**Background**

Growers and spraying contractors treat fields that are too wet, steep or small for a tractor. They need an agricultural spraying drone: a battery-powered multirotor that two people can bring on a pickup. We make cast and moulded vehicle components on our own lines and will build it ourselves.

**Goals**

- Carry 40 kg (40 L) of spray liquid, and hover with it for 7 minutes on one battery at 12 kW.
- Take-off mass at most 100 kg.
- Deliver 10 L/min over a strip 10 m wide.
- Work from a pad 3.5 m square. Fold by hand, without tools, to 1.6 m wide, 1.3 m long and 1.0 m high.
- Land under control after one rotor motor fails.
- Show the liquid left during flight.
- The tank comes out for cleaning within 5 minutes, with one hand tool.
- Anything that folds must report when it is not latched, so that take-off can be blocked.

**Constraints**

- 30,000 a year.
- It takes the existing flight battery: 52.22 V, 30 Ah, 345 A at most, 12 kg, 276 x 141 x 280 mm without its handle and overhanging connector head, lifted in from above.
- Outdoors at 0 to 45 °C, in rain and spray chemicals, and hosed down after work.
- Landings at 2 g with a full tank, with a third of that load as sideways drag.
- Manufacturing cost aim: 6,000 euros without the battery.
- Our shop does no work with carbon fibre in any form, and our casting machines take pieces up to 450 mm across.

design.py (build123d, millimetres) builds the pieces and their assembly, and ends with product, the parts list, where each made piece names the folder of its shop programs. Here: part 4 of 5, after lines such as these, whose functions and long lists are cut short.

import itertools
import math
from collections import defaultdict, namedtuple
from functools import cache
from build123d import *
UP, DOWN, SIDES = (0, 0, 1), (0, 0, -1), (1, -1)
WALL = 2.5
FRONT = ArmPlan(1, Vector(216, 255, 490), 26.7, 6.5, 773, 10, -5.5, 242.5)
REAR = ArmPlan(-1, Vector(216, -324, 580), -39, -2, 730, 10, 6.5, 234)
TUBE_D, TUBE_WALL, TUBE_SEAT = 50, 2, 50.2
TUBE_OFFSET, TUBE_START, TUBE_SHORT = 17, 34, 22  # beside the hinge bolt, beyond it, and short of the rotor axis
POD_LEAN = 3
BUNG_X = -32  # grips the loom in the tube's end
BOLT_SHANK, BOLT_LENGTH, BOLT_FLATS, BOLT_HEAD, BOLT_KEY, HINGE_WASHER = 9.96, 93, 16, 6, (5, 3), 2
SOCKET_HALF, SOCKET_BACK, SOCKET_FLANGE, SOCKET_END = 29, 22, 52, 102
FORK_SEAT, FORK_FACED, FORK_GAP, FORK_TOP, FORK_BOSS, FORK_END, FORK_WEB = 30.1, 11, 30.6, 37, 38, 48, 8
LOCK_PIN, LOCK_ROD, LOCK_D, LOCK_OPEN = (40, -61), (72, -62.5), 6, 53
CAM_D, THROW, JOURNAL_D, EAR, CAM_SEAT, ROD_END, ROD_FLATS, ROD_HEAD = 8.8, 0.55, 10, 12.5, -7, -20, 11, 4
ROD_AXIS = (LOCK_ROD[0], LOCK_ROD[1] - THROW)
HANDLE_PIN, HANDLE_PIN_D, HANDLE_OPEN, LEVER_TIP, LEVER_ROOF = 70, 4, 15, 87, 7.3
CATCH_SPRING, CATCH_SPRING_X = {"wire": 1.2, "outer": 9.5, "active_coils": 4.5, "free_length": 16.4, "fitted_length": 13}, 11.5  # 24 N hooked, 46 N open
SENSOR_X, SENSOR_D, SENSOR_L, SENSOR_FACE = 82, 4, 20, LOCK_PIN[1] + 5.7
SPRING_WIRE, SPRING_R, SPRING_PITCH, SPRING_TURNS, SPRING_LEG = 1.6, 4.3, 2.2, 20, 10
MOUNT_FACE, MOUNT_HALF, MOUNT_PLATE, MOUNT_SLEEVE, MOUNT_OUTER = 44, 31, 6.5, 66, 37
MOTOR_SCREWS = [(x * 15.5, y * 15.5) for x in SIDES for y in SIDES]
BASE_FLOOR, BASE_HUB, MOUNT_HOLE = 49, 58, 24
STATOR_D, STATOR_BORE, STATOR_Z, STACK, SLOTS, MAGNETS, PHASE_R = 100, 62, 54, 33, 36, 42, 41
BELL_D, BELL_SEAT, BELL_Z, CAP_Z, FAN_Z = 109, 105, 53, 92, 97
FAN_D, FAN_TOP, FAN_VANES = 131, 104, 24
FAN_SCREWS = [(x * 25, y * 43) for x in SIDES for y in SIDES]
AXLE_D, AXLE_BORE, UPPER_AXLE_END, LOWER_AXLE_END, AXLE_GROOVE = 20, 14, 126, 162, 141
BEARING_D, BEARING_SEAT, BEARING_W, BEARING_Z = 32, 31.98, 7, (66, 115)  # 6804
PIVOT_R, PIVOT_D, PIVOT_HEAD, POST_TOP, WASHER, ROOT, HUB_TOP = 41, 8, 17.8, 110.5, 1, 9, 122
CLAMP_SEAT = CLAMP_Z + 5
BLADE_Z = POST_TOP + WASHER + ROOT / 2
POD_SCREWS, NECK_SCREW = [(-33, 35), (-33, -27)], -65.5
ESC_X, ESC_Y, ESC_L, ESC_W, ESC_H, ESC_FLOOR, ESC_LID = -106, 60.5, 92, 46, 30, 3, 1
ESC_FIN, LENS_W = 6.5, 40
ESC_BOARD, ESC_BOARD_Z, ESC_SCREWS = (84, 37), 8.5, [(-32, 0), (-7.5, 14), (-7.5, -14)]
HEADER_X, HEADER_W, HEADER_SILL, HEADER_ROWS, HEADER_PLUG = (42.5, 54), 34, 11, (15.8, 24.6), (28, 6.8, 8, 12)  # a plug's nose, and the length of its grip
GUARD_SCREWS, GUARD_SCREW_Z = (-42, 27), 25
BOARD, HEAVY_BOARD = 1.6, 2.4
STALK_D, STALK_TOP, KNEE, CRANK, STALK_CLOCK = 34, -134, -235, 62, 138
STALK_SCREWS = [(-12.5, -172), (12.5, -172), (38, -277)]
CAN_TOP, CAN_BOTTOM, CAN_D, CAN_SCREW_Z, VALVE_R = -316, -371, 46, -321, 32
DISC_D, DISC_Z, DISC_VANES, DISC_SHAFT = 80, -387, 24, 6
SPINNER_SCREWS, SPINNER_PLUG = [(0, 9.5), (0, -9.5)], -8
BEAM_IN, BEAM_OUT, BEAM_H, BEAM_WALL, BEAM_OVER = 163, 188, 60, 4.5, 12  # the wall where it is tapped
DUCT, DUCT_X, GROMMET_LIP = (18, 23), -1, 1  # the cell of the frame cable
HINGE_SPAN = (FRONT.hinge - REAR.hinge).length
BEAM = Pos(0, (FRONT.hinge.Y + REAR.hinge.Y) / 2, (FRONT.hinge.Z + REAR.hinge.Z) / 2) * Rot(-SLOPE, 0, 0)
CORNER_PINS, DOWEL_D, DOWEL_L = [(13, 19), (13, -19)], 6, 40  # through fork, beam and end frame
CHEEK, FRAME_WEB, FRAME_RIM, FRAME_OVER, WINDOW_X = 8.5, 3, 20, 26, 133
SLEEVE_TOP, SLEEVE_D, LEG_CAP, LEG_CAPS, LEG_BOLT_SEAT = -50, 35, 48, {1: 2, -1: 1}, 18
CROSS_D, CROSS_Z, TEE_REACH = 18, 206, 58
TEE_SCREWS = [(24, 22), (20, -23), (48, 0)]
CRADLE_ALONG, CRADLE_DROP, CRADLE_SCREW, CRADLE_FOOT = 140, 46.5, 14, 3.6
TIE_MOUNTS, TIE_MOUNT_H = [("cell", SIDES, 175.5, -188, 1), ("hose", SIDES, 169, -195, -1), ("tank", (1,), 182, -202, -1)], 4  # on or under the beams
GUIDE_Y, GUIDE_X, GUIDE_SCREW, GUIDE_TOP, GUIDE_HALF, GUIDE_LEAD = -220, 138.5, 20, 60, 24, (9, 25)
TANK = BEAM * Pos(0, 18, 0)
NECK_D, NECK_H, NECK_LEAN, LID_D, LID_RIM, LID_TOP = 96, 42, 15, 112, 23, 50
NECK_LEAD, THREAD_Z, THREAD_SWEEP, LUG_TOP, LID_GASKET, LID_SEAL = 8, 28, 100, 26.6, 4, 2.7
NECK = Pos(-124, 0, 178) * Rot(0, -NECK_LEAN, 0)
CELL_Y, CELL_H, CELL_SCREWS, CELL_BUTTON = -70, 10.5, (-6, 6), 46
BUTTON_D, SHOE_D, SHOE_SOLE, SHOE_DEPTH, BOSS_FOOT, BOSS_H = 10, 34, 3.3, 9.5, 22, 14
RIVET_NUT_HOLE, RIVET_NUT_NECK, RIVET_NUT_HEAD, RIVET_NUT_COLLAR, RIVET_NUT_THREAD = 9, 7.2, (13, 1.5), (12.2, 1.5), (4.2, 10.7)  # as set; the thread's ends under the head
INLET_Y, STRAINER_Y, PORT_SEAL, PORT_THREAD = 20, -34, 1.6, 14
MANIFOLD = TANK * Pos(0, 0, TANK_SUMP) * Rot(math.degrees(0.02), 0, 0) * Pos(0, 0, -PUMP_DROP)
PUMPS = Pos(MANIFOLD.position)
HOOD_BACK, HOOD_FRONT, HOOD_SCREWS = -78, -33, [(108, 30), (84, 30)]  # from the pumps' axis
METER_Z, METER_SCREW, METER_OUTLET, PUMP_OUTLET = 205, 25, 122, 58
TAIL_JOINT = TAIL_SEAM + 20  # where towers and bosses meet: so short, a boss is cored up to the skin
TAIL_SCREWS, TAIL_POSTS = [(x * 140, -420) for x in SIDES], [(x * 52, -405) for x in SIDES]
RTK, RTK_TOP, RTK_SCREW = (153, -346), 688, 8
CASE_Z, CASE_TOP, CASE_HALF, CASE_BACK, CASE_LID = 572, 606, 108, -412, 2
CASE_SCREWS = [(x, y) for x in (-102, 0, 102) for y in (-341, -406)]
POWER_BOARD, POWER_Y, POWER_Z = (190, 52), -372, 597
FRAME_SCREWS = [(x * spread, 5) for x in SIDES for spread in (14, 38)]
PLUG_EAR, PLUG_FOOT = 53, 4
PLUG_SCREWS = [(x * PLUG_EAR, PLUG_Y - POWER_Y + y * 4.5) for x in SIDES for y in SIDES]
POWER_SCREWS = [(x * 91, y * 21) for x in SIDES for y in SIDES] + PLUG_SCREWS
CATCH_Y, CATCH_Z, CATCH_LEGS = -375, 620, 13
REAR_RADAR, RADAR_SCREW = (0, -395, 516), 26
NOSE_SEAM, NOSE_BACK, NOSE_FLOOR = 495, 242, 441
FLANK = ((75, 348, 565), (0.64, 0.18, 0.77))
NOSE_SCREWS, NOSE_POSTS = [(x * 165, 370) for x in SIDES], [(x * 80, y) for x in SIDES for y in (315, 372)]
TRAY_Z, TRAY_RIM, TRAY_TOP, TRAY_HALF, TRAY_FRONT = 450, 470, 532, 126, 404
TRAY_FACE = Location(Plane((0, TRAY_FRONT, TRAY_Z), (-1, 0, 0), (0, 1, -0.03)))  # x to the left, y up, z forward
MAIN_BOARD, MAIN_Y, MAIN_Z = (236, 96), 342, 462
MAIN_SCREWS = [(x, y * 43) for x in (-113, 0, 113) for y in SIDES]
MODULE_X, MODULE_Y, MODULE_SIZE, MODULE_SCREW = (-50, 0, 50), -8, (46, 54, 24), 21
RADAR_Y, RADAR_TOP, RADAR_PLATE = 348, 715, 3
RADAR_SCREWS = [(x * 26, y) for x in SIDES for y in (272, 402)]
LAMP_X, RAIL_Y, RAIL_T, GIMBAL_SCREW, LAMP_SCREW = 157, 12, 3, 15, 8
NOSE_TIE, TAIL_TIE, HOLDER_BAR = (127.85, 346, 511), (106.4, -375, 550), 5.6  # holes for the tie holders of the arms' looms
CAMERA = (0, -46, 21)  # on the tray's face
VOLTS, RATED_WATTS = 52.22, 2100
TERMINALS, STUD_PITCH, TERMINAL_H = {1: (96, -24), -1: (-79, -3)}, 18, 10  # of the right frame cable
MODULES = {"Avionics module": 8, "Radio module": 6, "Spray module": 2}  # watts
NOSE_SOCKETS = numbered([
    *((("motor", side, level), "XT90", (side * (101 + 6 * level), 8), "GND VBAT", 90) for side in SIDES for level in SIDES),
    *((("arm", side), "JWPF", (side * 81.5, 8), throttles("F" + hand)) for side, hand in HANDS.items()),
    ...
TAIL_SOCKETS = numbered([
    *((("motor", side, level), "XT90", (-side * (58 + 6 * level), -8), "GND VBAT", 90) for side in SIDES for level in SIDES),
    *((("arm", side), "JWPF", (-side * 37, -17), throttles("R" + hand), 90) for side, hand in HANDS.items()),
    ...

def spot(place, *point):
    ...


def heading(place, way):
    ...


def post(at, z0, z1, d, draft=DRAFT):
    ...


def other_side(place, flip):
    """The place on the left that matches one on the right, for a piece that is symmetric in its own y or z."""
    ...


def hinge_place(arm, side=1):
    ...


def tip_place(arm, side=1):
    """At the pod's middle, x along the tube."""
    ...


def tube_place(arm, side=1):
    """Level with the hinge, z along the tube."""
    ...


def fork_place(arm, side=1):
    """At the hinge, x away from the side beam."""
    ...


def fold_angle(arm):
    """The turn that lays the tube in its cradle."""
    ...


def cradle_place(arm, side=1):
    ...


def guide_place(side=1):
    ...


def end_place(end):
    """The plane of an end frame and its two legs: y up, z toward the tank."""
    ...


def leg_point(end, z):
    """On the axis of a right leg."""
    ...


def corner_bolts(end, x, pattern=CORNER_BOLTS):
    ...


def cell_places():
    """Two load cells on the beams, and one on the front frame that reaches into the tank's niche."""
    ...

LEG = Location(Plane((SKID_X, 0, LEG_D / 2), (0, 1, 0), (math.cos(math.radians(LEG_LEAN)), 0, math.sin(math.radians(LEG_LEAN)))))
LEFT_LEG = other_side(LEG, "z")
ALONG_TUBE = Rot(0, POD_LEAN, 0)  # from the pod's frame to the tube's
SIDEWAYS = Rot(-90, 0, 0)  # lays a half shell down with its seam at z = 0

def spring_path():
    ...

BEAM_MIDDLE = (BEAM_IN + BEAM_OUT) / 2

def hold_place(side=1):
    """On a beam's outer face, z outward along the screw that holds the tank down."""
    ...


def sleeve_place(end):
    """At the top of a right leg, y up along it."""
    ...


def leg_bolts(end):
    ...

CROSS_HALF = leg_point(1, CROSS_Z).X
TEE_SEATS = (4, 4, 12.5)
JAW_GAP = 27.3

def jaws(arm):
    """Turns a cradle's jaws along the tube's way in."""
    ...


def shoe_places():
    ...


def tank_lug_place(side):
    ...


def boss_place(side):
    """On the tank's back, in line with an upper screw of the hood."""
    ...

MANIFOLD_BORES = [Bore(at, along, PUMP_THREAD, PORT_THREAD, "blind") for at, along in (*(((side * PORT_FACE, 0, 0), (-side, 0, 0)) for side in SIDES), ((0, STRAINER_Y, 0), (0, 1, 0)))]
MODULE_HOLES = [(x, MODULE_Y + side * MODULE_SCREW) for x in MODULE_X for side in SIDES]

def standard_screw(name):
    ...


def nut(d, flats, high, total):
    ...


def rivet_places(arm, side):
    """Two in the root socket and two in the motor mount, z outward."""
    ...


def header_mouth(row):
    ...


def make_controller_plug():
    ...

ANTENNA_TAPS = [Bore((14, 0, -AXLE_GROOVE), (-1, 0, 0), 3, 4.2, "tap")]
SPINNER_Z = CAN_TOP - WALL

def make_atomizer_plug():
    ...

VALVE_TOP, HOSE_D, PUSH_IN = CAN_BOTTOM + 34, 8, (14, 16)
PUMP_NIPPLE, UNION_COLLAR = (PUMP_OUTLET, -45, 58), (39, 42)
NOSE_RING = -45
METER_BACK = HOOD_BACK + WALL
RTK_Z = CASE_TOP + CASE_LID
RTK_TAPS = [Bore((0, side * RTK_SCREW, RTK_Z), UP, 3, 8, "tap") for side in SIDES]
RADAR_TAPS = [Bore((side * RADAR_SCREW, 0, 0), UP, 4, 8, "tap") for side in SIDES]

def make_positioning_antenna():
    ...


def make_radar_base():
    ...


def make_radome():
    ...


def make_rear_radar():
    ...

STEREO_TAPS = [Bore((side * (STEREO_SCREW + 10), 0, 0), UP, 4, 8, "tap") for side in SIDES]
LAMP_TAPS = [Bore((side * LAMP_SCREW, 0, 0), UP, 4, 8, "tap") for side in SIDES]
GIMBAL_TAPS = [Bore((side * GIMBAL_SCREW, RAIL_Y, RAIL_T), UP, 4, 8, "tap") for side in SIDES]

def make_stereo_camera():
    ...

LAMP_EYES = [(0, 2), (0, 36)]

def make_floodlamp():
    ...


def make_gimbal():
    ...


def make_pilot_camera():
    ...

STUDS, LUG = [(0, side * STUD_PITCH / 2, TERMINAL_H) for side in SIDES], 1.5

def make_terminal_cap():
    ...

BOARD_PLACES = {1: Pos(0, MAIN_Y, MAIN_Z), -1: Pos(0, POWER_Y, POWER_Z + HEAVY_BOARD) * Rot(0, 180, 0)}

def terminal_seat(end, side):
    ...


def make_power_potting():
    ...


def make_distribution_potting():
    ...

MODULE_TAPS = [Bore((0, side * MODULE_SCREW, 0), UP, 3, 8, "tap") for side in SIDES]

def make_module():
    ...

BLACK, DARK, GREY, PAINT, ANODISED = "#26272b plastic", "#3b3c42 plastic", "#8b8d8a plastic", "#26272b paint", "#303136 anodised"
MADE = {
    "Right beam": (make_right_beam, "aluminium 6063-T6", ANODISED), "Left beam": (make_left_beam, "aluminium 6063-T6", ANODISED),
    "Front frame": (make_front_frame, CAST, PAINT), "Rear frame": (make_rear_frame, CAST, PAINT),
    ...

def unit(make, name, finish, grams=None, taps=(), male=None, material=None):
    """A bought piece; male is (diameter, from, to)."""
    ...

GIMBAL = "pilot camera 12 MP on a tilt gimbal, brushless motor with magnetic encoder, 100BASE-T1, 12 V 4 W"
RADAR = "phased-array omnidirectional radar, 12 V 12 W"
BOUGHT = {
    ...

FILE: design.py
    "Motor plug": unit(make_controller_plug, "sealed latching plug IP67, 3 poles 60 A", BLACK, 10, material="PA66"),
    "Atomizer plug": unit(make_atomizer_plug, "sealed latching plug IP67, 6 poles 3 A, 100 V", BLACK, 2, material="PA66"),
    "Power board potting": unit(make_power_potting, "soft polyurethane potting resin", "black rubber", 100, material="resin"),
    "Distribution board potting": unit(make_distribution_potting, "soft polyurethane potting resin", "black rubber", 180, material="resin"),
    "Terminal cap": unit(make_terminal_cap, "rubber cap for an M5 terminal nut", "black rubber", material="rubber EPDM"),
    "Positioning antenna": unit(make_positioning_antenna, "RTK GNSS antenna with receiver, 12 V 1 W", GREY, 70, RTK_TAPS, material="plastic"),
    "Radar base": unit(make_radar_base, RADAR, DARK, 330, RADAR_TAPS, material="aluminium"),
    "Radar dome": unit(make_radome, RADAR, GREY, 200, material="plastic"),
    "Rear radar": unit(make_rear_radar, "rearward and downward radar, 12 V 4 W", DARK, 180, RADAR_TAPS, material="plastic"),
    "Stereo camera": unit(make_stereo_camera, "stereo camera bar, 100BASE-T1, 12 V 3 W", BLACK, 110, STEREO_TAPS, material="aluminium"),
    "Floodlamp": unit(make_floodlamp, "twin LED floodlamp, 12 V 8 W", BLACK, 60, LAMP_TAPS, material="aluminium"),
    "Floodlamp lens": unit(lambda: post((0, 0), 13, 16.5, 20, 0), "twin LED floodlamp, 12 V 8 W", "chrome", 2, material="PC"),
    "Camera gimbal": unit(make_gimbal, GIMBAL, DARK, 110, GIMBAL_TAPS, material="plastic"),
    "Pilot camera": unit(make_pilot_camera, GIMBAL, BLACK, 35, material="plastic"),
    "Radio module": unit(make_module, "sealed radio module 2.4 and 5.8 GHz with 100BASE-T1 video input, 12 V 6 W", DARK, 80, MODULE_TAPS, material="aluminium"),
    "Avionics module": unit(make_module, "sealed flight controller with IMU and barometer, six CAN ports, eight pulse outputs, 100BASE-T1, 12 V 8 W", DARK, 90, MODULE_TAPS, material="aluminium"),
    "Spray module": unit(make_module, "sealed spray controller with two isolated CAN ports, 12 V 2 W", DARK, 80, MODULE_TAPS, material="aluminium"),
    **{f"Nut M{d}": (lambda sizes=(d, *sizes): nut(*sizes), {"bought": f"ISO10511 M{d}"}) for d, *sizes in ((3, 5.5, 2.4, 4), (5, 8, 4.7, 6.2), (6, 10, 5.2, 7), (10, 16, 8.4, 11.4))},
}


# ---------------------------------------------------------------- assembly

# name, plan, side, sense of the upper rotor (1: counter-clockwise from above), angles of the upper and lower blades from the arm
ARMS = [("front right", FRONT, 1, 1, (-80, 84)), ("front left", FRONT, -1, -1, (-24, -32)), ("rear left", REAR, -1, 1, (-56, 0)), ("rear right", REAR, 1, -1, (12, 6))]
STOWED_ASIDE = {1: (-11, -31), -1: (10, 38)}  # of the folded blades from a right arm

placed, bodies, order = defaultdict(list), defaultdict(list, frame=[]), []
joins, joints, stops, drives, springs, bends, named = [], [], [], [], [], [], {}


class Station:
    """Records copies on a body, and the steps in which they go on."""

    def __init__(self, body, steps):
        self.body, self.steps = body, steps

    def copy(self, piece, place):
        placed[piece].append(place)
        bodies[self.body].append(f"{piece}-{len(placed[piece])}")
        return bodies[self.body][-1]

    def step(self, copies, place, way=UP, travel=80):
        self.steps.append({"put": copies, "from": heading(place, way), "travel": travel})

    def put(self, piece, place=Pos(), way=UP, travel=80):
        name = self.copy(piece, place)
        self.step([name], place, way, travel)
        return name

    def pour(self, piece, place, board):
        self.steps.append({"put": [self.copy(piece, place)], "in_place": "poured"})
        joins.append([bodies[self.body][-1], board, "glue"])

    def screws(self, standard, places, well=0, lock=", thread lock"):
        size = standard.split()[1]
        piece = f"Tapping screw {size}" if "TAPPING" in standard else f"Screw {size}{lock}"
        BOUGHT[piece] = (lambda: standard_screw(standard), {"bought": standard})
        self.step([self.copy(piece, place) for place in places], places[0], UP, float(standard.split("x")[1]) + 2 + well)

    def aside(self, name, body=None):
        """A group that is built on the bench."""
        self.steps.append({"group": name, "steps": []})
        return Station(body or self.body, self.steps[-1]["steps"])


def facing(place, at, way):
    """The place of a screw whose head bears at a point and looks along a way."""
    return place * Location(Plane(at, z_dir=way))


def hinge(name, on, place, axis=UP, **more):
    joints.append({"name": name, "type": "hinge", "on": on, "moves": name, "at": place.position, "axis": heading(place, axis), **more})


FLIP = Rot(180, 0, 0)
PATCH, BY_NUT = ", nylon patch", ""  # liquid thread lock would crack ASA; the nuts lock themselves
frame = Station("frame", order)


def build_frame():
    frame.put("Right beam", BEAM * Pos(BEAM_MIDDLE, 0, 0), (1, 0, 0))
    frame.put("Left beam", BEAM * Pos(-BEAM_MIDDLE, 0, 0), (-1, 0, 0))
    joins.extend([frame.put("Rivet nut", hold_place(side), travel=20), beam, "stake"] for side, beam in zip(SIDES, ("Right beam-1", "Left beam-1")))
    for name, arm, side, *_ in ARMS:
        mouth = BEAM * Pos(side * (BEAM_MIDDLE + DUCT_X), arm.end * (HINGE_SPAN / 2 + BEAM_OVER), 0) * Rot(-90 * arm.end, 0, 0)
        named[side, "mouth", arm.end] = frame.put("Beam grommet", mouth, travel=30)
        joins.append([named[side, "mouth", arm.end], "Right beam-1" if side > 0 else "Left beam-1", "press"])
        corner = [frame.put(f"{name.capitalize()} fork", fork_place(arm, side), (1, 0, 0)), "Right beam-1" if side > 0 else "Left beam-1", "Front frame-1" if arm is FRONT else "Rear frame-1"]
        for at in corner_bolts(arm.end, side * (BEAM_OUT + FORK_WEB), CORNER_PINS):
            pin = frame.put("Corner pin", facing(Pos(), at, (side, 0, 0)), travel=DOWEL_L + 2)
            joins.extend([pin, piece, "press"] for piece in corner)
        frame.screws("ISO7380 M6x45", [facing(Pos(), at, (side, 0, 0)) for at in corner_bolts(arm.end, side * (BEAM_OUT + FORK_WEB))])
        cradle = cradle_place(arm, side)
        named[name, "cradle"] = frame.put("Front arm cradle" if arm is FRONT else "Rear arm cradle", cradle, (1, 0, 0))
        named[name, "pads"] = [frame.put("Cradle pad", jaw * Pos(10, JAW_GAP, 0) * Rot(90, 0, 0), UP, 20) for jaw in (cradle * jaws(arm), cradle * jaws(arm) * FLIP)]
        joins.extend([pad, named[name, "cradle"], "glue"] for pad in named[name, "pads"])
        frame.screws("ISO7380 M4x8", [facing(cradle, (BEAM_OUT - arm.cradle_x + CRADLE_FOOT - 0.1, -CRADLE_DROP, k * CRADLE_SCREW), (1, 0, 0)) for k in SIDES])
    for side in SIDES:
        named[side, "guide"] = frame.put("Battery guide", guide_place(side), DOWN)
        frame.screws("ISO7380 M4x8", [facing(guide_place(side), (0, k * GUIDE_SCREW, BEAM_IN - GUIDE_X - 3), DOWN) for k in SIDES], 25)
    for key, sides, x, y, face in TIE_MOUNTS:
        for side in sides:
            place = BEAM * Pos(side * x, y, face * BEAM_H / 2) * (Pos() if face > 0 else FLIP)
            named[side, "tie", key] = frame.put("Tie mount", place, travel=20), place
            joins.append([named[side, "tie", key][0], "Right beam-1" if side > 0 else "Left beam-1", "glue"])
    for cell, length in zip(cell_places(), (10, 10, 12)):
        frame.put("Load cell", cell)
        frame.screws(f"ISO7380 M4x{length}", [cell * Pos(x, 0, 5) for x in CELL_SCREWS])


def build_landing_gear():
    frame.put("Front frame", end_place(1))
    frame.step([frame.copy("Leg loop", place) for place in (LEG, LEFT_LEG)], end_place(1), DOWN, 40)
    frame.put("Rear frame", end_place(-1), UP, 40)
    for end in SIDES:
        plane = end_place(end)
        caps = [plane * sleeve * Pos(0, y, 0) for sleeve in (sleeve_place(end), Rot(0, 180, 0) * sleeve_place(end) * Rot(0, 180, 0)) for y in leg_bolts(end)]
        for cap in caps:
            frame.put("Leg cap", cap * Rot(0, 180, 0) * Pos(0, LEG_CAP / 2, 0))
        frame.screws("ISO7380 M5x45", [cap * FLIP * Pos(0, 0, LEG_BOLT_SEAT) for cap in caps], lock=BY_NUT)
        frame.step([frame.copy("Nut M5", cap * Pos(0, 0, LEG_BOLT_SEAT)) for cap in caps], plane, UP, 15)
        level = plane * Pos(0, spot(plane.inverse(), *leg_point(end, CROSS_Z)).Y, 0)
        tees = [level * Rot(0, turn, 0) * Pos(-CROSS_HALF, 0, 0) for turn in (0, 180)]
        frame.put("Cross tube", level, DOWN)
        for tee in tees:
            frame.put("Tee clamp", tee)
            frame.put("Tee clamp back", tee * FLIP)
            for at, seat in zip(TEE_SCREWS, TEE_SEATS):
                frame.screws("ISO7380 M3x12" if seat < 5 else "ISO7380 M3x30", [tee * Pos(*at, seat)], lock=BY_NUT)
                frame.put("Nut M3", facing(tee, (*at, -seat), DOWN), travel=10)


def fit_terminals(station, end, board):
    for side in SIDES:
        named[side, "terminal", end] = station.put("Stud terminal", BOARD_PLACES[end] * terminal_seat(end, side))
        joins.append([named[side, "terminal", end], board, "solder"])


def build_electronics():
    power = frame.aside("power module")
    power.put("Power case")
    card = power.aside("potted power board")
    board = card.put("Power board", BOARD_PLACES[-1])
    joins.append([card.put("Battery connector"), board, "solder"])
    fit_terminals(card, -1, board)
    card.pour("Power board potting", BOARD_PLACES[-1], board)
    power.step(["@potted power board"], Pos())
    power.screws("ISO7380 M3x8", [Pos(x, POWER_Y + y, POWER_Z + HEAVY_BOARD) for x, y in POWER_SCREWS if (x, y) not in PLUG_SCREWS])
    power.screws("ISO7380 M3x12", [Pos(x, POWER_Y + y, POWER_Z + HEAVY_BOARD + PLUG_FOOT) for x, y in PLUG_SCREWS])
    frame.step(["@power module"], end_place(-1), DOWN)
    frame.step([frame.copy("Nose tray", Pos())], end_place(1), DOWN)
    for end in SIDES:
        frame.screws("ISO4762 M5x10", [end_place(end) * Pos(*at, FRAME_WEB / 2) for at in FRAME_SCREWS])
    for end, (x, y, z), casting in ((1, NOSE_TIE, "Nose tray-1"), (-1, TAIL_TIE, "Power case-1")):
        for side in SIDES:
            place = Location(Plane((side * (x + 0.25), y, z), (0, side * end, 0), (side, 0, 0)))
            named[side, "holder", end] = frame.put("Tie holder", place, travel=10), place
            joins.append([named[side, "holder", end][0], casting, "snap"])
    lid = frame.aside("antenna deck")
    lid.put("Power lid", Pos(0, 0, CASE_TOP))
    for side in SIDES:
        lid.put("Positioning antenna", Pos(side * RTK[0], RTK[1], 0))
        lid.screws("ISO7380 M3x8", [Pos(side * RTK[0], RTK[1] + k * RTK_SCREW, CASE_TOP) * FLIP for k in SIDES])
    lid.put("Battery catch")
    lid.screws("ISO7380 M3x8", [Pos(side * CATCH_LEGS, CATCH_Y, CASE_TOP) * FLIP for side in SIDES])
    frame.step(["@antenna deck"], Pos())
    frame.screws("ISO7380 M3x8", [Pos(*at, RTK_Z) for at in CASE_SCREWS])
    joins.append([frame.put("Connector seal"), "Battery connector-1", "press"])

    frame.put("Lamp rail", TRAY_FACE * Pos(0, RAIL_Y, 0))
    gimbal = [frame.copy("Camera gimbal", TRAY_FACE), Station("camera tilt", order).copy("Pilot camera", TRAY_FACE * Pos(*CAMERA))]
    frame.step(gimbal, TRAY_FACE)
    frame.screws("ISO7380 M4x12", [TRAY_FACE * Pos(k * GIMBAL_SCREW, RAIL_Y, -3) * FLIP for k in SIDES])
    hinge("camera tilt", "frame", TRAY_FACE * Pos(*CAMERA), (-1, 0, 0), range=[-90, 30])
    drives.append({"joint": "camera tilt", "by": gimbal, "rated": 0.02, "peak": 0.05, "speed": 90})
    stereo = TRAY_FACE * Pos(0, NOSE_SEAM - TRAY_Z, 0)
    frame.put("Stereo camera", stereo)
    frame.screws("ISO7380 M4x10", [stereo * Pos(bore.at) * Pos(0, 0, -3) * FLIP for bore in STEREO_TAPS])
    for side in SIDES:
        lamp = TRAY_FACE * Pos(-side * LAMP_X, RAIL_Y, RAIL_T)
        frame.step([frame.copy("Floodlamp", lamp), *(frame.copy("Floodlamp lens", lamp * Pos(*at)) for at in LAMP_EYES)], lamp)
        frame.screws("ISO7380 M4x10", [lamp * Pos(k * LAMP_SCREW, 0, -RAIL_T) * FLIP for k in SIDES])
    stack = frame.aside("avionics")
    board = stack.put("Distribution board", BOARD_PLACES[1])
    fit_terminals(stack, 1, board)
    for piece, x in zip(MODULES, MODULE_X):
        stack.put(piece, Pos(x, MAIN_Y + MODULE_Y, MAIN_Z + HEAVY_BOARD))
    stack.screws("ISO7380 M3x8", [Pos(x, MAIN_Y + y, MAIN_Z) * FLIP for x, y in MODULE_HOLES])
    stack.pour("Distribution board potting", BOARD_PLACES[1], board)
    frame.step(["@avionics"], Pos(), UP, 110)
    frame.screws("ISO7380 M3x8", [Pos(x, MAIN_Y + y, MAIN_Z + HEAVY_BOARD) for x, y in MAIN_SCREWS])
    for end, side, stud in itertools.product(SIDES, SIDES, STUDS):
        on_lug = BOARD_PLACES[end] * terminal_seat(end, side) * Pos(*stud) * Pos(0, 0, LUG)
        joins.append([frame.put("Nut M5", on_lug, travel=15), frame.put("Terminal cap", on_lug, travel=15), "press"])


def build_motor(arm, name, place, axle_piece, angle, sense, clock=0):
    """A motor on the mount's face that looks along the place's z, and its rotor."""
    fixed = arm.aside(name + " stator")
    base, shaft, stator = fixed.put("Motor base", place), fixed.put(axle_piece, place * Rot(0, 0, clock), DOWN, 125), fixed.put("Motor stator", place, UP, 125)
    arm.step([f"@{name} stator"], place)
    arm.screws("ISO4762 M5x12", [place * Pos(*at, BASE_FLOOR) for at in MOTOR_SCREWS])
    turning = place * Rot(0, 0, angle)
    rotor = arm.aside(name, name)
    cap, magnets = rotor.put("Rotor cap", turning), rotor.put("Motor magnet ring", turning, DOWN)
    joins.extend([[shaft, base, "press"], [stator, base, "glue"], [magnets, cap, "glue"]])
    for z, way in zip(BEARING_Z, (DOWN, UP)):
        rings = [rotor.copy("Bearing outer ring", turning * Pos(0, 0, z)), arm.copy("Bearing inner ring", turning * Pos(0, 0, z))]
        rotor.step(rings, turning, way, 40)
        joins.extend([[rings[0], cap, "press"], [rings[1], shaft, "press"]])  # the inner ring is a push fit between shoulder and circlip
    rotor.put("Fan plate", turning)
    rotor.screws("ISO7380 M3x12", [turning * Pos(*at, FAN_TOP) for at in FAN_SCREWS])
    arm.step(["@" + name], place, UP, 120)
    arm.put("Circlip", place * Pos(0, 0, HUB_TOP), UP, 50)
    hinge(name, arm.body, place * Pos(0, 0, FAN_Z), (0, 0, sense))
    # all eight lift 90 kg at about 1400 rpm and 8 N m; 4 kW is reached near 1950 rpm, and 2500 rpm is the speed without load
    drives.append({"joint": name, "by": [stator, magnets], "rated": 10, "peak": 17, "speed": 2500 * 6})
    named[name, "stator"], named[name, "axle"], named[name, "place"] = stator, shaft, turning


def controller_place(tip, side):
    return tip * Pos(ESC_X, side * ESC_Y, 0) * Rot(90 * side, 0, 0)

def build_controllers(arm, tip, lens):
    for side in SIDES:
        place, name = controller_place(tip, side), f"{arm.body} controller {'left' if side > 0 else 'right'}"
        esc = arm.aside(name)
        case = esc.put("Controller case", place)
        joins.append([esc.put("Thermal pad", place), case, "glue"])
        card = esc.aside(name + " board")
        board, header = card.put("Controller board", place * Pos(0, 0, ESC_BOARD_Z)), card.put("Controller header", place)
        joins.extend([[header, board, "solder"], [header, case, "glue"]])
        esc.step([f"@{name} board"], place)
        esc.screws("ISO7380 M3x6", [place * Pos(*at, ESC_BOARD_Z + BOARD) for at in ESC_SCREWS])
        joins.append([esc.put("Controller lid", place * Pos(0, 0, ESC_H)), case, "glue"])
        joins.append([esc.put(lens, place * Pos(-ESC_L / 2, 0, ESC_H) * Rot(0, -91, 0) * Pos(-(ESC_H + ESC_FIN) / 2, 0, 0)), case, "glue"])
        arm.step(["@" + name], place, DOWN)
        named[arm.body, "header", side] = header
        for piece, row in zip(("Supply plug", "Motor plug"), HEADER_ROWS):
            named[arm.body, piece, side] = arm.put(piece, place * header_mouth(row), travel=HEADER_PLUG[2] + 2)
            joins.append([named[arm.body, piece, side], header, "snap"])
    for place in (tip, tip * FLIP):
        arm.put("Controller guard", place)
        arm.screws("ISO7380 M3x8", [place * Pos(ESC_X + x, side * (ESC_Y - GUARD_SCREW_Z), TUBE_D / 2 + 2) for x in GUARD_SCREWS for side in SIDES])


def build_atomizer(arm, name, stalk, shaft):
    can = stalk * Pos(CRANK, 0, 0)
    head = arm.aside(name)
    disc = Station(name, head.steps)
    body = head.put("Atomizer can", can)
    valve = head.put("Drip valve", can * Pos(-VALVE_R, 0, 0))
    joins.append([valve, body, "press"])
    head.put("Valve circlip", can * Pos(-VALVE_R, 0, CAN_BOTTOM) * FLIP, travel=20)
    motor = [head.copy("Atomizer motor", can), disc.copy("Atomizer motor bell", can)]
    named[name, "valve"], named[name, "motor"] = valve, motor[0]
    head.step(motor, can, DOWN)
    head.screws("ISO7380 M3x6", [can * Pos(*at, CAN_TOP) for at in SPINNER_SCREWS])
    named[name, "plug"] = head.put("Atomizer plug", can * Pos(SPINNER_PLUG, 0, SPINNER_Z), travel=15)
    joins.append([named[name, "plug"], motor[0], "snap"])
    pair = disc.aside(name + " discs")
    joins.append([pair.put("Spray disc", can), pair.put("Upper disc", can), "weld"])
    disc.step([f"@{name} discs"], can, DOWN)
    disc.put("Nut M6", can * Pos(0, 0, DISC_Z) * FLIP)
    halves = [arm.put("Stalk back", stalk * SIDEWAYS.inverse() * FLIP)]
    named[name, "stalk"] = halves[0]
    arm.step(["@" + name], stalk, (0, -1, 0))
    shell = stalk * SIDEWAYS.inverse()
    halves.append(arm.put("Stalk shell", shell))
    arm.screws("TAPPING 2.9x9.5", [shell * Pos(*at, 3) for at in STALK_SCREWS])
    for side in SIDES:
        arm.screws("TAPPING 2.9x9.5", [facing(can, (0, side * 25, CAN_SCREW_Z), (0, side, 0))])
    joins.extend([half, shaft, "clamp"] for half in halves)
    hinge(name, arm.body, can * Pos(0, 0, CAN_BOTTOM + 25))
    drives.append({"joint": name, "by": motor, "rated": 0.14, "peak": 0.25, "speed": 14000 * 6})  # 6 L/min at 7600 rpm take 0.127 N m, 3 L/min at 14000 rpm 0.117


def build_lock(name, root, rod_name):
    fork, place = f"{name.capitalize()} fork-1", root * Pos(*LOCK_PIN) * Rot(90, 0, 0)
    catch, pivot = Station(f"{name} catch", order), place * Pos(HANDLE_PIN, 0, 0) * Rot(90, 0, 0)
    handle = catch.put("Lock handle", pivot, (1, 0, 0), 20)  # hooked on its keeper; the lever then goes over it
    lever = frame.aside(f"{name} lock", f"{name} lock")
    channel = lever.put("Lock lever", place)
    seat = place * Pos(HANDLE_PIN + CATCH_SPRING_X, 0, LEVER_ROOF) * FLIP
    springs.append({"copy": lever.put("Catch spring", seat), "from": [lever.body, seat.position], "to": [catch.body, spot(seat, 0, 0, CATCH_SPRING["fitted_length"])]})
    hinge(catch.body, lever.body, pivot, range=[0, HANDLE_OPEN])
    stops.extend({"joint": catch.body, "at": at, "between": [handle, channel]} for at in (0, HANDLE_OPEN))
    coil = root * Pos(*LOCK_PIN, -SPRING_PITCH * spring_path()[3] / 2)
    spring = Station("frame", lever.steps).put("Lock spring", coil, (0, 1, 0))
    frame.step([f"@{name} lock"], place, UP, 40)
    frame.put("Lock pin", facing(root, (*LOCK_PIN, upward(root) * FORK_BOSS), (0, 0, upward(root))), travel=90)
    frame.put("Nut M6", facing(root, (*LOCK_PIN, -upward(root) * FORK_BOSS), (0, 0, -upward(root))), travel=15)
    joins.append([Station(lever.body, order).put("Handle pin", place * Pos(HANDLE_PIN, 13, 0) * Rot(90, 0, 0), DOWN, 30), channel, "press"])
    start, _, end, _ = spring_path()
    springs.append({"copy": spring, "from": ["frame", spot(coil, *start)], "to": [lever.body, spot(coil, *end)]})
    hinge(lever.body, "frame", root * Pos(*LOCK_PIN), DOWN, range=[0, LOCK_OPEN], after={catch.body: HANDLE_OPEN})
    stops.extend([{"joint": lever.body, "at": 0, "between": [channel, rod_name]}, {"joint": lever.body, "at": LOCK_OPEN, "between": [channel, fork]}])


def upward(place):
    return 1 if heading(place, UP).Z > 0 else -1


def stowed(name):
    """The lock open, and all four blades laid back beside the arm."""
    _, plan, side, sense, angles = next(arm for arm in ARMS if arm[0] == name)
    pose = {f"{name} catch": HANDLE_OPEN, f"{name} lock": LOCK_OPEN}
    for level, angle, aside, turn in zip(("upper", "lower"), angles, STOWED_ASIDE[plan.end], (sense, -sense)):
        pose |= {f"{name} {level} rotor": (90 + side * aside - angle) * turn, f"{name} {level} blade 1": 87, f"{name} {level} blade 2": -87}
    return pose


def build_arm(name, plan, side, sense, angles):
    root, tip = hinge_place(plan, side), tip_place(plan, side)
    pod = tip * ALONG_TUBE.inverse()
    arm = frame.aside(f"{name} arm", f"{name} arm")
    socket = arm.put("Root socket", root)
    joins.extend([arm.put("Hinge bush", place * Pos(0, 0, SOCKET_HALF)), socket, "press"] for place in (root, root * FLIP))
    rod_name = arm.put("Lock rod", root * Pos(*ROD_AXIS))
    arm.put("Nut M6", root * Pos(*ROD_AXIS, -EAR) * FLIP)
    tube = named[name, "tube"] = arm.put(f"{name.capitalize()} arm tube", tube_place(plan, side))
    named[name, "sensor"] = arm.put("Lock sensor", facing(root, (SENSOR_X, SENSOR_FACE, 0), (0, 1, 0)), DOWN, 40)  # it sees the lever's rib only when the hook is home
    joins.append([named[name, "sensor"], socket, "glue"])
    named[name, "grommet"] = arm.put("Front arm grommet" if plan is FRONT else "Rear arm grommet", tip * Pos(BUNG_X, 0, 0) * Rot(0, 90, 0))
    mount = arm.put("Motor mount", tip, (1, 0, 0))
    joins.extend([[tube, socket, "glue"], [tube, mount, "glue"], [named[name, "grommet"], tube, "press"], [arm.put("Mount grommet", pod * FLIP), mount, "press"]])
    joins.extend([arm.put("Tube rivet", place, travel=20), tube, "stake"] for place in rivet_places(plan, side))
    build_motor(arm, f"{name} upper rotor", pod, "Upper axle", angles[0], sense)
    build_motor(arm, f"{name} lower rotor", pod * FLIP, "Lower axle", -angles[1], sense, side * STALK_CLOCK)
    build_controllers(arm, tip, "Red lamp lens" if plan is FRONT else "Green lamp lens")
    fit_blades(arm, name, "upper", sense)
    fit_blades(arm, name, "lower", -sense)
    if plan is FRONT:
        named[name, "antenna"] = arm.put("Link antenna", pod, DOWN)
        arm.put("Antenna set screw", facing(pod, ANTENNA_TAPS[0].at, (1, 0, 0)), travel=10)
    else:
        build_atomizer(arm, f"{name} atomizer", pod * Rot(0, 0, -side * STALK_CLOCK), named[f"{name} lower rotor", "axle"])
    frame.step([f"@{name} arm"], root, (1, 0, 0), 90)
    frame.put("Hinge bolt", facing(root, (0, 0, upward(root) * FORK_BOSS), (0, 0, upward(root))), travel=95)
    under = facing(root, (0, 0, -upward(root) * FORK_BOSS), (0, 0, -upward(root)))
    frame.put("Hinge washer", under, travel=20)
    frame.put("Nut M10", under * Pos(0, 0, HINGE_WASHER), travel=18)
    build_lock(name, root, rod_name)
    hand = name.split()[1]
    first = stowed(f"front {hand}") | stowed(f"rear {hand}") | ({f"front {hand} arm": fold_angle(FRONT), f"front {hand} lock": 0} if plan is REAR else {})
    # open, the lock holds the arm; folded, the cradle's pads and the friction of the hinge nut do
    hinge(arm.body, "frame", root, range=[0, fold_angle(plan)], after=first, holds_by=[rod_name, stops[-1]["between"][0]])
    stops.extend([{"joint": arm.body, "at": 0, "between": [socket, f"{name.capitalize()} fork-1"]}, {"joint": arm.body, "at": fold_angle(plan), "between": [tube, named[name, "cradle"]]}])
    bends.extend([pad, tube] for pad in named[name, "pads"])


def close_covers():
    for name, plan, side, *_ in ARMS:
        arm, seam = Station(f"{name} arm", order), tip_place(plan, side) * ALONG_TUBE.inverse() * SIDEWAYS.inverse()
        for piece, place, up in (("Right pod cover", seam, 1), ("Left pod cover", seam * FLIP, -1)):
            arm.put(piece, place)
            arm.screws("ISO7380 M3x8", [place * Pos(x, up * z, MOUNT_HALF + 2) for x, z in POD_SCREWS], 40)
            arm.screws("ISO7380 M3x6", [place * Rot(0, 0, -up * POD_LEAN) * Pos(NECK_SCREW, 0, ESC_Y + 3.5)])
    radar, foot = frame.aside("radar"), Pos(0, RADAR_Y, TRAY_TOP + RADAR_PLATE)
    radar.put("Radar plate", Pos(0, 0, TRAY_TOP))
    radar.step([radar.copy("Radar base", foot), radar.copy("Radar dome", foot)], foot)
    radar.screws("ISO7380 M4x10", [Pos(side * RADAR_SCREW, RADAR_Y, TRAY_TOP) * FLIP for side in SIDES])
    frame.step(["@radar"], foot)
    frame.screws("ISO7380 M3x8", [Pos(*at, TRAY_TOP + RADAR_PLATE) for at in RADAR_SCREWS])
    frame.step([frame.copy("Lower nose cover", Pos())], end_place(1), (0, -1, -0.02))
    frame.screws("ISO7380 M3x8", [Pos(*at, TRAY_Z - WALL) * FLIP for at in NOSE_POSTS], 25, PATCH)
    bonnet, flank = frame.put("Upper nose cover", travel=230), Location(Plane(FLANK[0], (0, FLANK[1][2], -FLANK[1][1]), FLANK[1]))
    joins.extend([frame.put("Nose grille", place, travel=20), bonnet, "glue"] for place in (flank, other_side(flank, "y")))
    frame.screws("TAPPING 2.9x9.5", [Pos(*at, NOSE_SEAM - WALL) * FLIP for at in NOSE_SCREWS], 65)
    belly = frame.aside("tail belly")
    belly.put("Lower tail cover")
    belly.put("Rear radar", Pos(REAR_RADAR) * FLIP)
    belly.screws("ISO7380 M4x8", [Pos(REAR_RADAR) * Pos(side * RADAR_SCREW, 0, WALL) for side in SIDES], lock=PATCH)
    frame.step(["@tail belly"], end_place(-1), (0, -1, -0.1))
    frame.screws("ISO7380 M3x8", [Pos(*at, CASE_Z - WALL) * FLIP for at in TAIL_POSTS], 65, PATCH)
    frame.put("Upper tail cover", travel=120)
    frame.screws("TAPPING 2.9x9.5", [Pos(*at, TAIL_JOINT - WALL) * FLIP for at in TAIL_SCREWS], 85)


def build_tank():
    wet = frame.aside("spray tank")
    tank = wet.put("Tank", TANK * NECK)
    joins.append([wet.put("Pump manifold", MANIFOLD, DOWN), tank, "weld"])
    shoes = [wet.put("Tank shoe", place, way, 60) for place, way in zip(shoe_places(), ((1, 0, -0.2), (-1, 0, -0.2), (0, -1, -0.2)))]
    joins.extend([piece, tank, "weld"] for piece in (*shoes, *(wet.put("Tank boss", boss_place(side)) for side in SIDES)))
    joins.extend([wet.put("Tank lug", tank_lug_place(side), travel=30), tank, "weld"] for side in SIDES)  # hot-plate welded over the whole foot, in a jig that rests on the shoes
    ports = [facing(MANIFOLD, bore.at, -Vector(bore.along)) for bore in MANIFOLD_BORES]
    for port in ports:
        wet.put("Port gasket", port, travel=30)
    for name, side in (("right pump", 1), ("left pump", -1)):
        axis = facing(PUMPS, (0, 0, 0), (side, 0, 0))
        pump = [wet.copy(name.capitalize(), PUMPS), Station(name, wet.steps).copy(name.capitalize() + " impeller", axis)]
        wet.step([*pump, wet.copy(name.capitalize() + " union", axis)], axis)
        hinge(name, "frame", axis * Pos(0, 0, 80))
        drives.append({"joint": name, "by": pump, "rated": 0.08, "peak": 0.15, "speed": 11500 * 6})
    hood = wet.aside("flow meter")
    hood.put("Pump hood", PUMPS)
    hood.put("Flow meter", PUMPS, (0, 1, 0))
    hood.screws("ISO7380 M4x8", [facing(PUMPS, (side * METER_SCREW, HOOD_BACK, METER_Z), (0, -1, 0)) for side in SIDES], lock=PATCH)
    wet.step(["@flow meter"], PUMPS, (0, -1, 0))
    wet.screws("ISO7380 M4x10", [facing(PUMPS, (side * x, HOOD_FRONT - 3, z), (0, -1, 0)) for x, z in HOOD_SCREWS for side in SIDES], lock=PATCH)
    wet.screws("TAPPING 3.9x13", [boss_place(side) * Pos(0, 0, BOSS_H + 3.08) for side in SIDES], 35)
    cartridge, seat = wet.aside("strainer"), ports[2] * Pos(0, 0, PORT_SEAL)
    cartridge.put("Strainer", seat)
    cartridge.put("Strainer O-ring", seat * Pos(0, 0, NOSE_RING), DOWN, 20)
    wet.step(["@strainer"], seat)
    neck = TANK * NECK
    lid = wet.aside("tank lid", "tank lid")
    cap = lid.put("Tank lid", neck)
    joins.extend([[lid.put("Lid gasket", neck, DOWN, 40), cap, "press"], [lid.put("Vent valve", neck * Pos(0, 0, LID_TOP - WALL), DOWN, 40), cap, "snap"]])
    wet.step(["@tank lid"], neck)
    wet.steps[-1]["turn"] = {"at": neck.position, "axis": heading(neck, UP), "angle": 90}
    hinge("tank lid", "frame", neck * Pos(0, 0, THREAD_Z), type="screw", pitch=NECK_LEAD, range=[0, 90], comes_out=True)
    frame.step(["@spray tank"], Pos(), UP, 560)
    joins.extend([shoe, f"Load cell-{k}", "rests"] for k, shoe in enumerate(shoes, 1))
    for side in SIDES:  # class 10.9; each seats on its rivet nut, and its tip stands free in the lug's fork
        frame.screws("ISO7380 M6x40", [hold_place(side) * Pos(0, 0, RIVET_NUT_HEAD[1])], lock=PATCH)


def fit_battery():
    battery = frame.put("Battery", travel=340)
    joins.extend([battery, named[side, "guide"], "rests"] for side in SIDES)
    joins.append([battery, "Battery catch-1", "snap"])  # the pack's own sprung latch, which its handle releases


def fit_blades(arm, name, level, sense):
    rotor = Station(f"{name} {level} rotor", arm.steps)
    hub = named[rotor.body, "place"]
    pivots = [hub * Rot(0, 0, turn) * Pos(PIVOT_R, 0, 0) for turn in (0, 180)]
    for k, pivot in enumerate(pivots, 1):
        root = pivot * Pos(0, 0, BLADE_Z) * (FLIP if level == "lower" else Pos())
        rotor.put("Blade spacer", pivot * Pos(0, 0, POST_TOP), travel=25)
        rotor.put("Blade washer", pivot * Pos(0, 0, POST_TOP), travel=25)
        hand, shots = "CCW" if sense > 0 else "CW", rotor.aside(f"{name} {level} blade {k}", f"{name} {level} blade {k}")
        core, blade = shots.put(f"{hand} blade core", root), shots.put(f"{hand} propeller blade", root)
        joins.append([blade, core, "overmould"])
        rotor.step(["@" + shots.body], pivot, UP, 25)
        washer = rotor.put("Blade washer", pivot * Pos(0, 0, BLADE_Z + ROOT / 2), travel=25)
        rotor.put("Blade cushion", pivot * Pos(0, 0, BLADE_Z + ROOT / 2 + WASHER), travel=25)
        hinge(f"{name} {level} blade {k}", rotor.body, root, range=[-122, 122], holds_by=[washer, blade])
    rotor.put(f"{level.capitalize()} blade clamp", hub)
    rotor.step([rotor.copy("Blade bolt, thread lock", pivot * Pos(0, 0, CLAMP_SEAT)) for pivot in pivots], hub, UP, 40)


# ---------------------------------------------------------------- wiring

# 52.22 V, 230 A in hover and 345 A at most, which the flight controller shares out: battery (power switch, fuse, protection) -> blade connector -> power board
#   -> two frame cables, 16 mm2, 82 A each, on studs at both ends, inside the beams -> distribution board
#   -> eight speed controllers, each on an XT90 and AWG10: 29 A in hover, 40 A rated, 77 A for seconds -> three phase leads -> sensorless rotor motor
#   -> two atomizers, 4.8 A behind 6.3 A fuses, and two pumps, 2 A each behind one 5 A fuse, each with its own driver
# 12 V, seven rails of 1 A from the distribution board: left lamp; right lamp; radar; avionics; radio and gimbal;
#   sensors (stereo camera, RTK antennas, rear radar); spray (spray module, load cells, flow meter)
# Each arm has a CAN bus of its own, and each controller a pulse line as well; the upper rotor's controller reads the arm's lock sensor.
# The sensor bus runs in the left frame cable. The wet units hang on the spray module's bus, 125 kbit/s, in the right one.
# 100BASE-T1 pairs take the pilot camera to the radio and the stereo camera to the avionics; coax in the front arms reaches both antennas.
# The stop is the remote control's, sent over buses and pulse lines; the battery's button cuts all power.
# Both large boards are potted and their signal sockets sealed. The controllers are bonded shut in place of potting
# Liquid: tank -> strainer -> pump -> flow meter -> rear arm -> lower axle -> stalk -> drip valve -> discs

COLOURS = {"GND": "black", "PHASE": "black", "CANH": "yellow", "CANL": "green", "PULSE": "white", "LOCK": "blue", "_P": "orange", "_N": "violet"}
SIGNALS = ("CAN", "PULSE", "LOCK", "VIDEO", "STEREO")
SCREENED = {2: 2.6, 3: 2.8, 4: 3.1, 5: 3.4, 8: 4.2}  # diameters by the copper, counted in cores of 0.14 mm2
HOSE = {"kind": "black PU hose 8x5", "d": HOSE_D, "colour": "black"}
NOSE_BOARD, TAIL_BOARD = "Distribution board-1", "Power board-1"
MOTOR_AMPS, PHASE_AMPS, MOTOR_WIRE = round(RATED_WATTS / VOLTS), 41, "AWG10 silicone"
JWPF_CONTACT, HEADER_CONTACT = {"amps": 3, "mm2": 0.34}, {"amps": 60, "mm2": 6}
harnesses = []


class Harness:
    """Points without a place are given for the right side of the frame."""

    def __init__(self, name, after, side=1):
        self.side, self.entry = side, {"name": name.capitalize(), "after": after, "ends": {}, "holds": {}, "runs": [], "wires": [], "cables": []}
        self.nets = {}
        harnesses.append(self.entry)

    def point(self, at, place=None):
        return spot(place, *at) if place else at if isinstance(at, Vector) else Vector(self.side * at[0], *at[1:])

    def way(self, way, place=None):
        return heading(place, way) if place else self.point(way).normalized()

    def plug(self, key, board, socket, **more):
        socket = (NOSE_SOCKETS if board == NOSE_BOARD else TAIL_SOCKETS)[socket]
        contact = JWPF_CONTACT if socket.kind == "JWPF" else {}
        self.entry["ends"][key] = {"board": board, "ref": socket.ref, "keyed": "by lead length and a coloured sleeve", **contact, **more}
        self.nets[key] = socket.nets.split()

    def end(self, key, copy, at, out, place=None, by="lead", **more):
        self.entry["ends"][key] = {"on": copy, "by": by, "at": self.point(at, place), "out": self.way(out, place), **more}

    def hold(self, key, at, along, place=None, **how):
        self.entry["holds"][key] = {"at": self.point(at, place), "along": self.way(along, place), **how}

    def tie(self, key, d, **more):
        copy, place = named[self.side, "tie", key]
        self.hold(key, (0, 0, TIE_MOUNT_H + d / 2 + 0.2), (0, 1, 0), place, tie=copy, **more)

    def run(self, *via, **more):
        self.entry["runs"].append({"via": [self.point(item) if isinstance(item, tuple) else item for item in via], **more})

    def wire(self, net, start, end, size, amps):
        self.entry["wires"].append([net, start, end, f"{size} {colour(net)}", amps])

    def wires(self, plug, end, size, amps, pins=None, onto=1):
        """From a plug's pins, all if none are named, to the other end's from pin onto."""
        for k, pin in enumerate(pins or range(1, len(self.nets[plug]) + 1), onto):
            self.wire(self.nets[plug][pin - 1], f"{plug}.{pin}", f"{end}.{k}", size, amps)

    def screened(self, plug, end, amps=0.05, pins=None, onto=1, mm2=0.14):
        """The same in one screened cable of twisted pairs."""
        nets = {pin: self.nets[plug][pin - 1] for pin in pins or range(1, len(self.nets[plug]) + 1)}
        cores = [[net, str(pin), str(k), colour(net), 0.05 if net.startswith(SIGNALS) else amps] for k, (pin, net) in enumerate(nets.items(), onto)]
        self.cable({"kind": f"{len(cores)}x{mm2} screened twisted-pair flex cable", "d": SCREENED[round(len(cores) * mm2 / 0.14)], "cores": cores}, plug, end)

    def cable(self, kind, start, end):
        self.entry["cables"].append(kind | {"from": start, "to": end})

    def controller_plug(self, key, body, tip, level, piece, row, poles):
        plug, mouth = named[body, piece, level], controller_place(tip, level) * header_mouth(row)
        self.end(key, named[body, "header", level], (0, 0, HEADER_PLUG[3]), UP, mouth, f"heavy-duty {poles}", drawn=plug, after=plug, row=heading(mouth, (1, 0, 0)),
                 fitted_in_place=True, keyed="by its poles and lead length", **HEADER_CONTACT)


def colour(net):
    return next((shade for mark, shade in COLOURS.items() if mark in net and net[0] != "+"), "red")


def wire_motors(name, tip):
    for level, side in zip(("upper", "lower"), SIDES):
        motor = tip * ALONG_TUBE.inverse() * (Pos() if side > 0 else FLIP)
        leads = Harness(f"{name} {level} phases", named[f"{name} arm", "Motor plug", side])
        leads.controller_plug("controller", f"{name} arm", tip, side, "Motor plug", HEADER_ROWS[1], 3)
        leads.end("motor", named[f"{name} {level} rotor", "stator"], (0, PHASE_R, MOUNT_FACE - 2), DOWN, motor, row=heading(motor, (1, 0, 0)), pitch=5.5)
        leads.run("controller", 66, "motor")
        for pin, phase in enumerate("ABC", 1):
            leads.wire(f"PHASE_{phase}", f"controller.{pin}", f"motor.{pin}", MOTOR_WIRE, PHASE_AMPS)


def wire_arm(name, plan, side):
    """The loom is drawn through the bare tube; the slit grommet and the motor mount go on over it."""
    root, tip, body = hinge_place(plan, side), tip_place(plan, side), f"{name} arm"
    pod, board = tip * ALONG_TUBE.inverse(), NOSE_BOARD if plan is FRONT else TAIL_BOARD
    wire_motors(name, tip)
    loom = Harness(body, named[name, "sensor"], side)
    loom.plug("signal", board, ("arm", side), after="@" + body)
    loom.hold("pod", (BUNG_X, 0, 0), (1, 0, 0), tip, by=named[name, "grommet"], after=named[name, "grommet"])
    for k, level in enumerate(SIDES):
        plug, controller = f"power {k + 1}", f"controller {k + 1}"
        loom.plug(plug, board, ("motor", side, level), after="@" + body)
        loom.controller_plug(controller, body, tip, level, "Supply plug", HEADER_ROWS[0], 9)
        loom.run("pod", 118, *(spot(tip, x, level * y, level * z) for x, y, z in ((-4, 8, 0), (8, 28, -6), (-10, 46, -6))), controller)
        loom.wires(plug, controller, MOTOR_WIRE, MOTOR_AMPS, (2, 1))
        loom.screened("signal", controller, pins=range(4 * k + 1, 4 * k + 5), onto=3)
    loom.end("sensor", named[name, "sensor"], (SENSOR_X, SENSOR_FACE + SENSOR_L, 0), (0, 1, 0), root)
    loom.nets["sensor"] = ["+12V_LOCK", "LOCK", "GND"]
    loom.run("sensor", plan.reach + BUNG_X - SENSOR_X + 24, spot(root, SENSOR_X + 5, -14, 7), spot(root, SENSOR_X + 35, -2, 12), spot(root, plan.reach / 2, -TUBE_OFFSET, 16), "pod")
    loom.screened("sensor", "controller 1", onto=7)
    holder, bar = named[side, "holder", plan.end]
    loom.hold("body", (0, HOLDER_BAR + (7.6 if plan is FRONT else 9.2), 5), UP, bar, tie=holder, after="@" + body)
    level = upward(root) * plan.end
    past_beam = ((-14, -38, 14 * level), (4, -25, 8 * level)) if plan is FRONT else ((-7, -45, 12 * level), (6, -28, 7 * level))
    through_hinge = [spot(root, *at) for at in (*past_beam, (40, -TUBE_OFFSET, 0), (plan.reach / 2, -TUBE_OFFSET, 0))]
    into_axle = [spot(pod, -5, 0, -18), spot(pod, 0, 0, -MOUNT_FACE - 6)]
    if plan is FRONT:
        loom.run("body", 915, (158, 328, 516), (168, 298, 510), *through_hinge, "pod", cover="braid")
        loom.end("radio", "Radio module-1", (14, MAIN_Y + MODULE_Y + 18, MAIN_Z + HEAVY_BOARD + MODULE_SIZE[2] - 4), UP, by="SMA", after="@" + body)
        loom.end("antenna", named[name, "antenna"], (0, 0, -LOWER_AXLE_END), UP, pod, "SMA")
        loom.run("radio", 140, (40, 352, 522), "body")
        loom.run("pod", 200, *into_axle, "antenna")
        loom.cable({"kind": "coax RG316", "d": 2.5}, "radio", "antenna")
        tails = {"power 1": 48, "power 2": 57, "signal": 84}
    else:
        stalk, head = pod * Rot(0, 0, -side * STALK_CLOCK), f"{name} atomizer"
        loom.run("body", 868, (145, -382, 548), (166, -364, 558), *through_hinge, "pod", cover="braid")
        loom.hold("knee", (0, 5.5, -215), DOWN, stalk, by="tape", on=named[head, "stalk"], after=named[head, "stalk"])
        loom.tie("hose", HOSE["d"], after="@" + body)
        loom.plug("disc", board, ("atomizer", side), after="@" + body)
        loom.end("atomizer", named[head, "motor"], (CRANK + SPINNER_PLUG, 0, SPINNER_Z + 6), (-0.5, 0, 0.87), stalk, "push-pull 6", drawn=named[head, "plug"], after="@" + head,
                 fitted_in_place=True, **JWPF_CONTACT)
        loom.end("valve", named[head, "valve"], (CRANK - VALVE_R, 0, VALVE_TOP - PUSH_IN[1]), UP, stalk, "fitting", after="@" + head)
        loom.end("meter", "Flow meter-1", (side * (METER_OUTLET - PUSH_IN[1]), -47, METER_Z + 18), (side, 0, 0), PUMPS, "fitting", after="@spray tank")
        loom.run("pod", 233, *into_axle, "knee")
        loom.run("knee", 146, spot(stalk, 20, 0, -275), "valve")
        loom.run("knee", 120, spot(stalk, 30, 0, -277), "atomizer")
        loom.run("meter", 207, (152, -120, 436), (166, -160, 495), "hose", 232, (155, -285, 533), (112, -310, 530), (78, -332, 530), (80, -364, 532), "body")
        loom.wires("disc", "atomizer", "AWG22 PTFE", 2.4, range(1, 5))
        loom.screened("disc", "atomizer", pins=(5, 6), onto=5)
        loom.cable(HOSE, "meter", "valve")
        tails = {"power 1": 62, "power 2": 73, "signal": 102, "disc": 118}
    for plug, length in tails.items():
        loom.run(plug, length, "body")


def wire_frame(hand, side):
    trunk = Harness(f"{hand} frame cable", "@avionics", side)
    for key, end, board in (("nose", 1, NOSE_BOARD), ("tail", -1, TAIL_BOARD)):
        seat = BOARD_PLACES[end] * terminal_seat(end, side)
        trunk.end(key, named[side, "terminal", end], (0, 0, TERMINAL_H), (side * end, 0, 0), seat, "ring M5", pins={str(pin): spot(seat, *stud) for pin, stud in enumerate(STUDS, 1)})
        trunk.plug(key + " signal", board, ("trunk", side), fitted_in_place=True)
    trunk.hold("front", (150, 314, 481), (1, -0.35, 0.1))
    trunk.hold("rear", (128, -372, 587), (1, 0, 0))
    for key, end in (("front mouth", 1), ("rear mouth", -1)):
        trunk.hold(key, (side * (BEAM_MIDDLE + DUCT_X), end * 298, 0), (0, 1, 0), BEAM, by=named[side, "mouth", end])
    trunk.run("front", 69, "front mouth", 596, "rear mouth", 81, "rear", cover="braid")
    for branch in (("nose", 45, "front"), ("nose signal", 92, "front"), ("tail", 40, "rear"), ("tail signal", 240, (62, -388, 552), (118, -398, 558), (160, -388, 574), "rear mouth")):
        trunk.run(*branch)
    for pin, net in enumerate(("VBAT", "GND"), 1):
        trunk.wire(net, f"tail.{pin}", f"nose.{pin}", "16 mm2 silicone", 2 * MOTOR_AMPS + 2)
    trunk.screened("nose signal", "tail signal", 0.5)

    hose = Harness(f"{hand} pump hose", "@flow meter")
    hose.end("pump", f"{hand.capitalize()} pump-1", (side * PUMP_OUTLET, PUMP_NIPPLE[1], PUMP_NIPPLE[2] - PUSH_IN[1]), UP, PUMPS, "fitting")
    hose.end("meter", "Flow meter-1", (side * 34, -47, METER_Z - 40 + PUSH_IN[1]), DOWN, PUMPS, "fitting")
    hose.run("pump", 144, "meter")
    hose.cable(HOSE, "pump", "meter")


def pigtail(name, socket, copy, start, amps, *via, side=1):
    """The lead of a unit, to its socket; start is where it leaves the unit, the way, and their place."""
    lead = Harness(name, "@avionics", side)
    lead.plug("plug", *socket, fitted_in_place=True)
    lead.end("unit", copy, *start)
    lead.run("unit", *via, "plug")
    lead.screened("plug", "unit", amps)
    return lead


def wire_units():
    cells, cell_lead = cell_places(), lambda side: ((side * 11.5, 0, 2.5), (side, 0, 0))
    pigtail("radar lead", (NOSE_BOARD, "radar"), "Radar base-1", ((0, RADAR_Y, TRAY_TOP + RADAR_PLATE), DOWN), 1, 130, (0, 356, 505), (24, 378, 505), (-6, 386, 500))
    pigtail("stereo camera lead", (NOSE_BOARD, "stereo"), "Stereo camera-1", ((-60, NOSE_SEAM - TRAY_Z, 0), DOWN, TRAY_FACE), 0.25, 55)
    pigtail("gimbal lead", (NOSE_BOARD, "gimbal"), "Camera gimbal-1", ((25, 14, 14), (1, 0, 0), TRAY_FACE), 0.35, 110, (-62, 416, 474), (-74, 402, 492))
    pigtail("front load cell lead", (NOSE_BOARD, "cell"), "Load cell-3", (*cell_lead(1), cells[2]), 0.05, 125, (-50, 260, 528), (-62, 282, 520))
    for k, (hand, side) in enumerate((("right", 1), ("left", -1)), 1):
        wire_frame(hand, side)
        pigtail(f"{hand} floodlamp lead", (NOSE_BOARD, ("lamp", side)), f"Floodlamp-{k}", ((-side * (LAMP_X - 8), 40, RAIL_T), DOWN, TRAY_FACE), 0.7, 72, (122, 388, 488), side=side)
        pigtail(f"{hand} antenna lead", (TAIL_BOARD, ("antenna", side)), f"Positioning antenna-{k}", ((*RTK, RTK_Z), DOWN), 0.1, 125, (132, -352, 574), (100, -355, 563), side=side)
        cell = pigtail(f"{hand} load cell lead", (TAIL_BOARD, ("cell", side)), f"Load cell-{k}", ((0, -7, 2.5), (0, -1, 0), cells[k - 1]), 0.05,
                       88, "cell", 245, (156, -286, 610), (145, -302, 602), (136, -318, 584), (128, -342, 572), (96, -348, 556), (70, -353, 560), side=side)
        cell.tie("cell", SCREENED[4])
    pigtail("rear radar lead", (TAIL_BOARD, "radar"), "Rear radar-1", (REAR_RADAR, UP), 0.35, 130, (24, -394, 550))


def wire_tank():
    """The tank lifts out once its two screws, the sealed plug under the right beam and both hoses' push-in ports are undone."""
    feed, tank, coupling = Harness("tank feed", "@avionics"), Harness("spray tank", "@spray tank"), (183, -140, -44)
    feed.plug("plug", TAIL_BOARD, "tank")
    feed.tie("tank", 5.4)
    feed.end("coupling", "Right beam-1", coupling, (0, -1, 0), BEAM, "Deutsch 8", row=heading(BEAM, UP), mates="Spray tank.coupling")
    feed.run("plug", 290, (10, -360, 556), (50, -335, 544), (110, -312, 544), (166, -288, 540), "tank", 38, "coupling", cover="braid")
    feed.wires("plug", "coupling", "AWG22 PTFE", 2, range(1, 7))
    feed.screened("plug", "coupling", pins=(7, 8), onto=7, mm2=0.34)
    tank.end("coupling", "Right beam-1", coupling, (0, 1, 0), BEAM, "Deutsch 8", row=heading(BEAM, UP), mates="Tank feed.coupling")
    tank.hold("hood", (75, METER_BACK + 3.5, 150), DOWN, PUMPS, by="tape", on="Pump hood-1", after="Flow meter-1")
    tank.run("coupling", 215, (178, -120, 490), (150, -104, 446), (112, -128, 425), "hood", cover="braid")
    nets = tank.nets["coupling"] = feed.nets["plug"]
    tank.nets["meter"] = nets[4:] + 2 * nets[6:]  # it loops the bus on to both pumps
    tank.end("meter", "Flow meter-1", (0, -62, METER_Z - 28), DOWN, PUMPS)
    tank.run("hood", 165, spot(PUMPS, 38, -68, 100), "meter", cover="sleeve")
    tank.wires("coupling", "meter", "AWG22 PTFE", 0.1, (5, 6))
    tank.screened("coupling", "meter", pins=(7, 8), onto=3, mm2=0.34)
    for k, (hand, x, length) in enumerate((("right", 96, 145), ("left", -96, 260))):
        tank.end(hand, f"{hand.capitalize()} pump-1", (x, HOOD_FRONT, 24), (0, -1, 0), PUMPS)
        tank.run("hood", length, spot(PUMPS, (x + 75) / 2, -68, 100), hand, cover="sleeve")
        tank.wires("coupling", hand, "AWG22 PTFE", 2, (k + 1, k + 3))
        tank.screened("meter", hand, pins=(2 * k + 5, 2 * k + 6), onto=3)


def copies(piece):
    shape = (MADE.get(piece) or BOUGHT[piece])[0]()
    return [place * shape for place in placed[piece]]


def running(turns):
    """All rotors, and with them pumps and atomizers, so many turns on."""
    return {drive["joint"]: 360 * turns for drive in drives if drive["joint"] != "camera tilt"}


def parked(turns):
    """Locks open and blades folded, after so many turns of the rotors."""
    return {joint: value + 360 * turns * joint.endswith("rotor") for name, *_ in ARMS for joint, value in stowed(name).items()}


def folding(pair):
    """A pair of arms swings into its cradles, and its levers are let go."""
    names = [name for name, plan, *_ in ARMS if plan is pair]
    return [{"move": {f"{name} arm": fold_angle(pair) for name in names}, "seconds": 0.8}, {"move": {f"{name} {part}": 0 for name in names for part in ("lock", "catch")}, "seconds": 0.2}]

build_landing_gear()
build_frame()
build_electronics()
for arm_row in ARMS:
    build_arm(*arm_row)
build_tank()
close_covers()
fit_battery()
for arm_row in ARMS:
    wire_arm(*arm_row[:3])
wire_units()
wire_tank()

if __name__ == "__main__":
    assembly = Compound(children=[
        *copies("Front frame"),  # Front frame
        *copies("Leg loop"),  # Leg loop
        *copies("Rear frame"),  # Rear frame
        *copies("Leg cap"),  # Leg cap
        *copies("Screw M5x45"),  # Screw M5x45
        *copies("Nut M5"),  # Nut M5
        *copies("Cross tube"),  # Cross tube
        *copies("Tee clamp"),  # Tee clamp
        *copies("Tee clamp back"),  # Tee clamp back
        *copies("Screw M3x12"),  # Screw M3x12
        *copies("Nut M3"),  # Nut M3
        *copies("Screw M3x30"),  # Screw M3x30
        *copies("Right beam"),  # Right beam
        *copies("Left beam"),  # Left beam
        *copies("Rivet nut"),  # Rivet nut
        *copies("Beam grommet"),  # Beam grommet
        *copies("Front right fork"),  # Front right fork
        *copies("Corner pin"),  # Corner pin
        *copies("Screw M6x45, thread lock"),  # Screw M6x45, thread lock
        *copies("Front arm cradle"),  # Front arm cradle
        *copies("Cradle pad"),  # Cradle pad
        *copies("Screw M4x8, thread lock"),  # Screw M4x8, thread lock
        *copies("Front left fork"),  # Front left fork
        *copies("Rear left fork"),  # Rear left fork
        *copies("Rear arm cradle"),  # Rear arm cradle
        *copies("Rear right fork"),  # Rear right fork
        *copies("Battery guide"),  # Battery guide
        *copies("Tie mount"),  # Tie mount
        *copies("Load cell"),  # Load cell
        *copies("Screw M4x10, thread lock"),  # Screw M4x10, thread lock
        *copies("Screw M4x12, thread lock"),  # Screw M4x12, thread lock
        *copies("Power case"),  # Power case
        *copies("Power board"),  # Power board
        *copies("Battery connector"),  # Battery connector
        *copies("Stud terminal"),  # Stud terminal
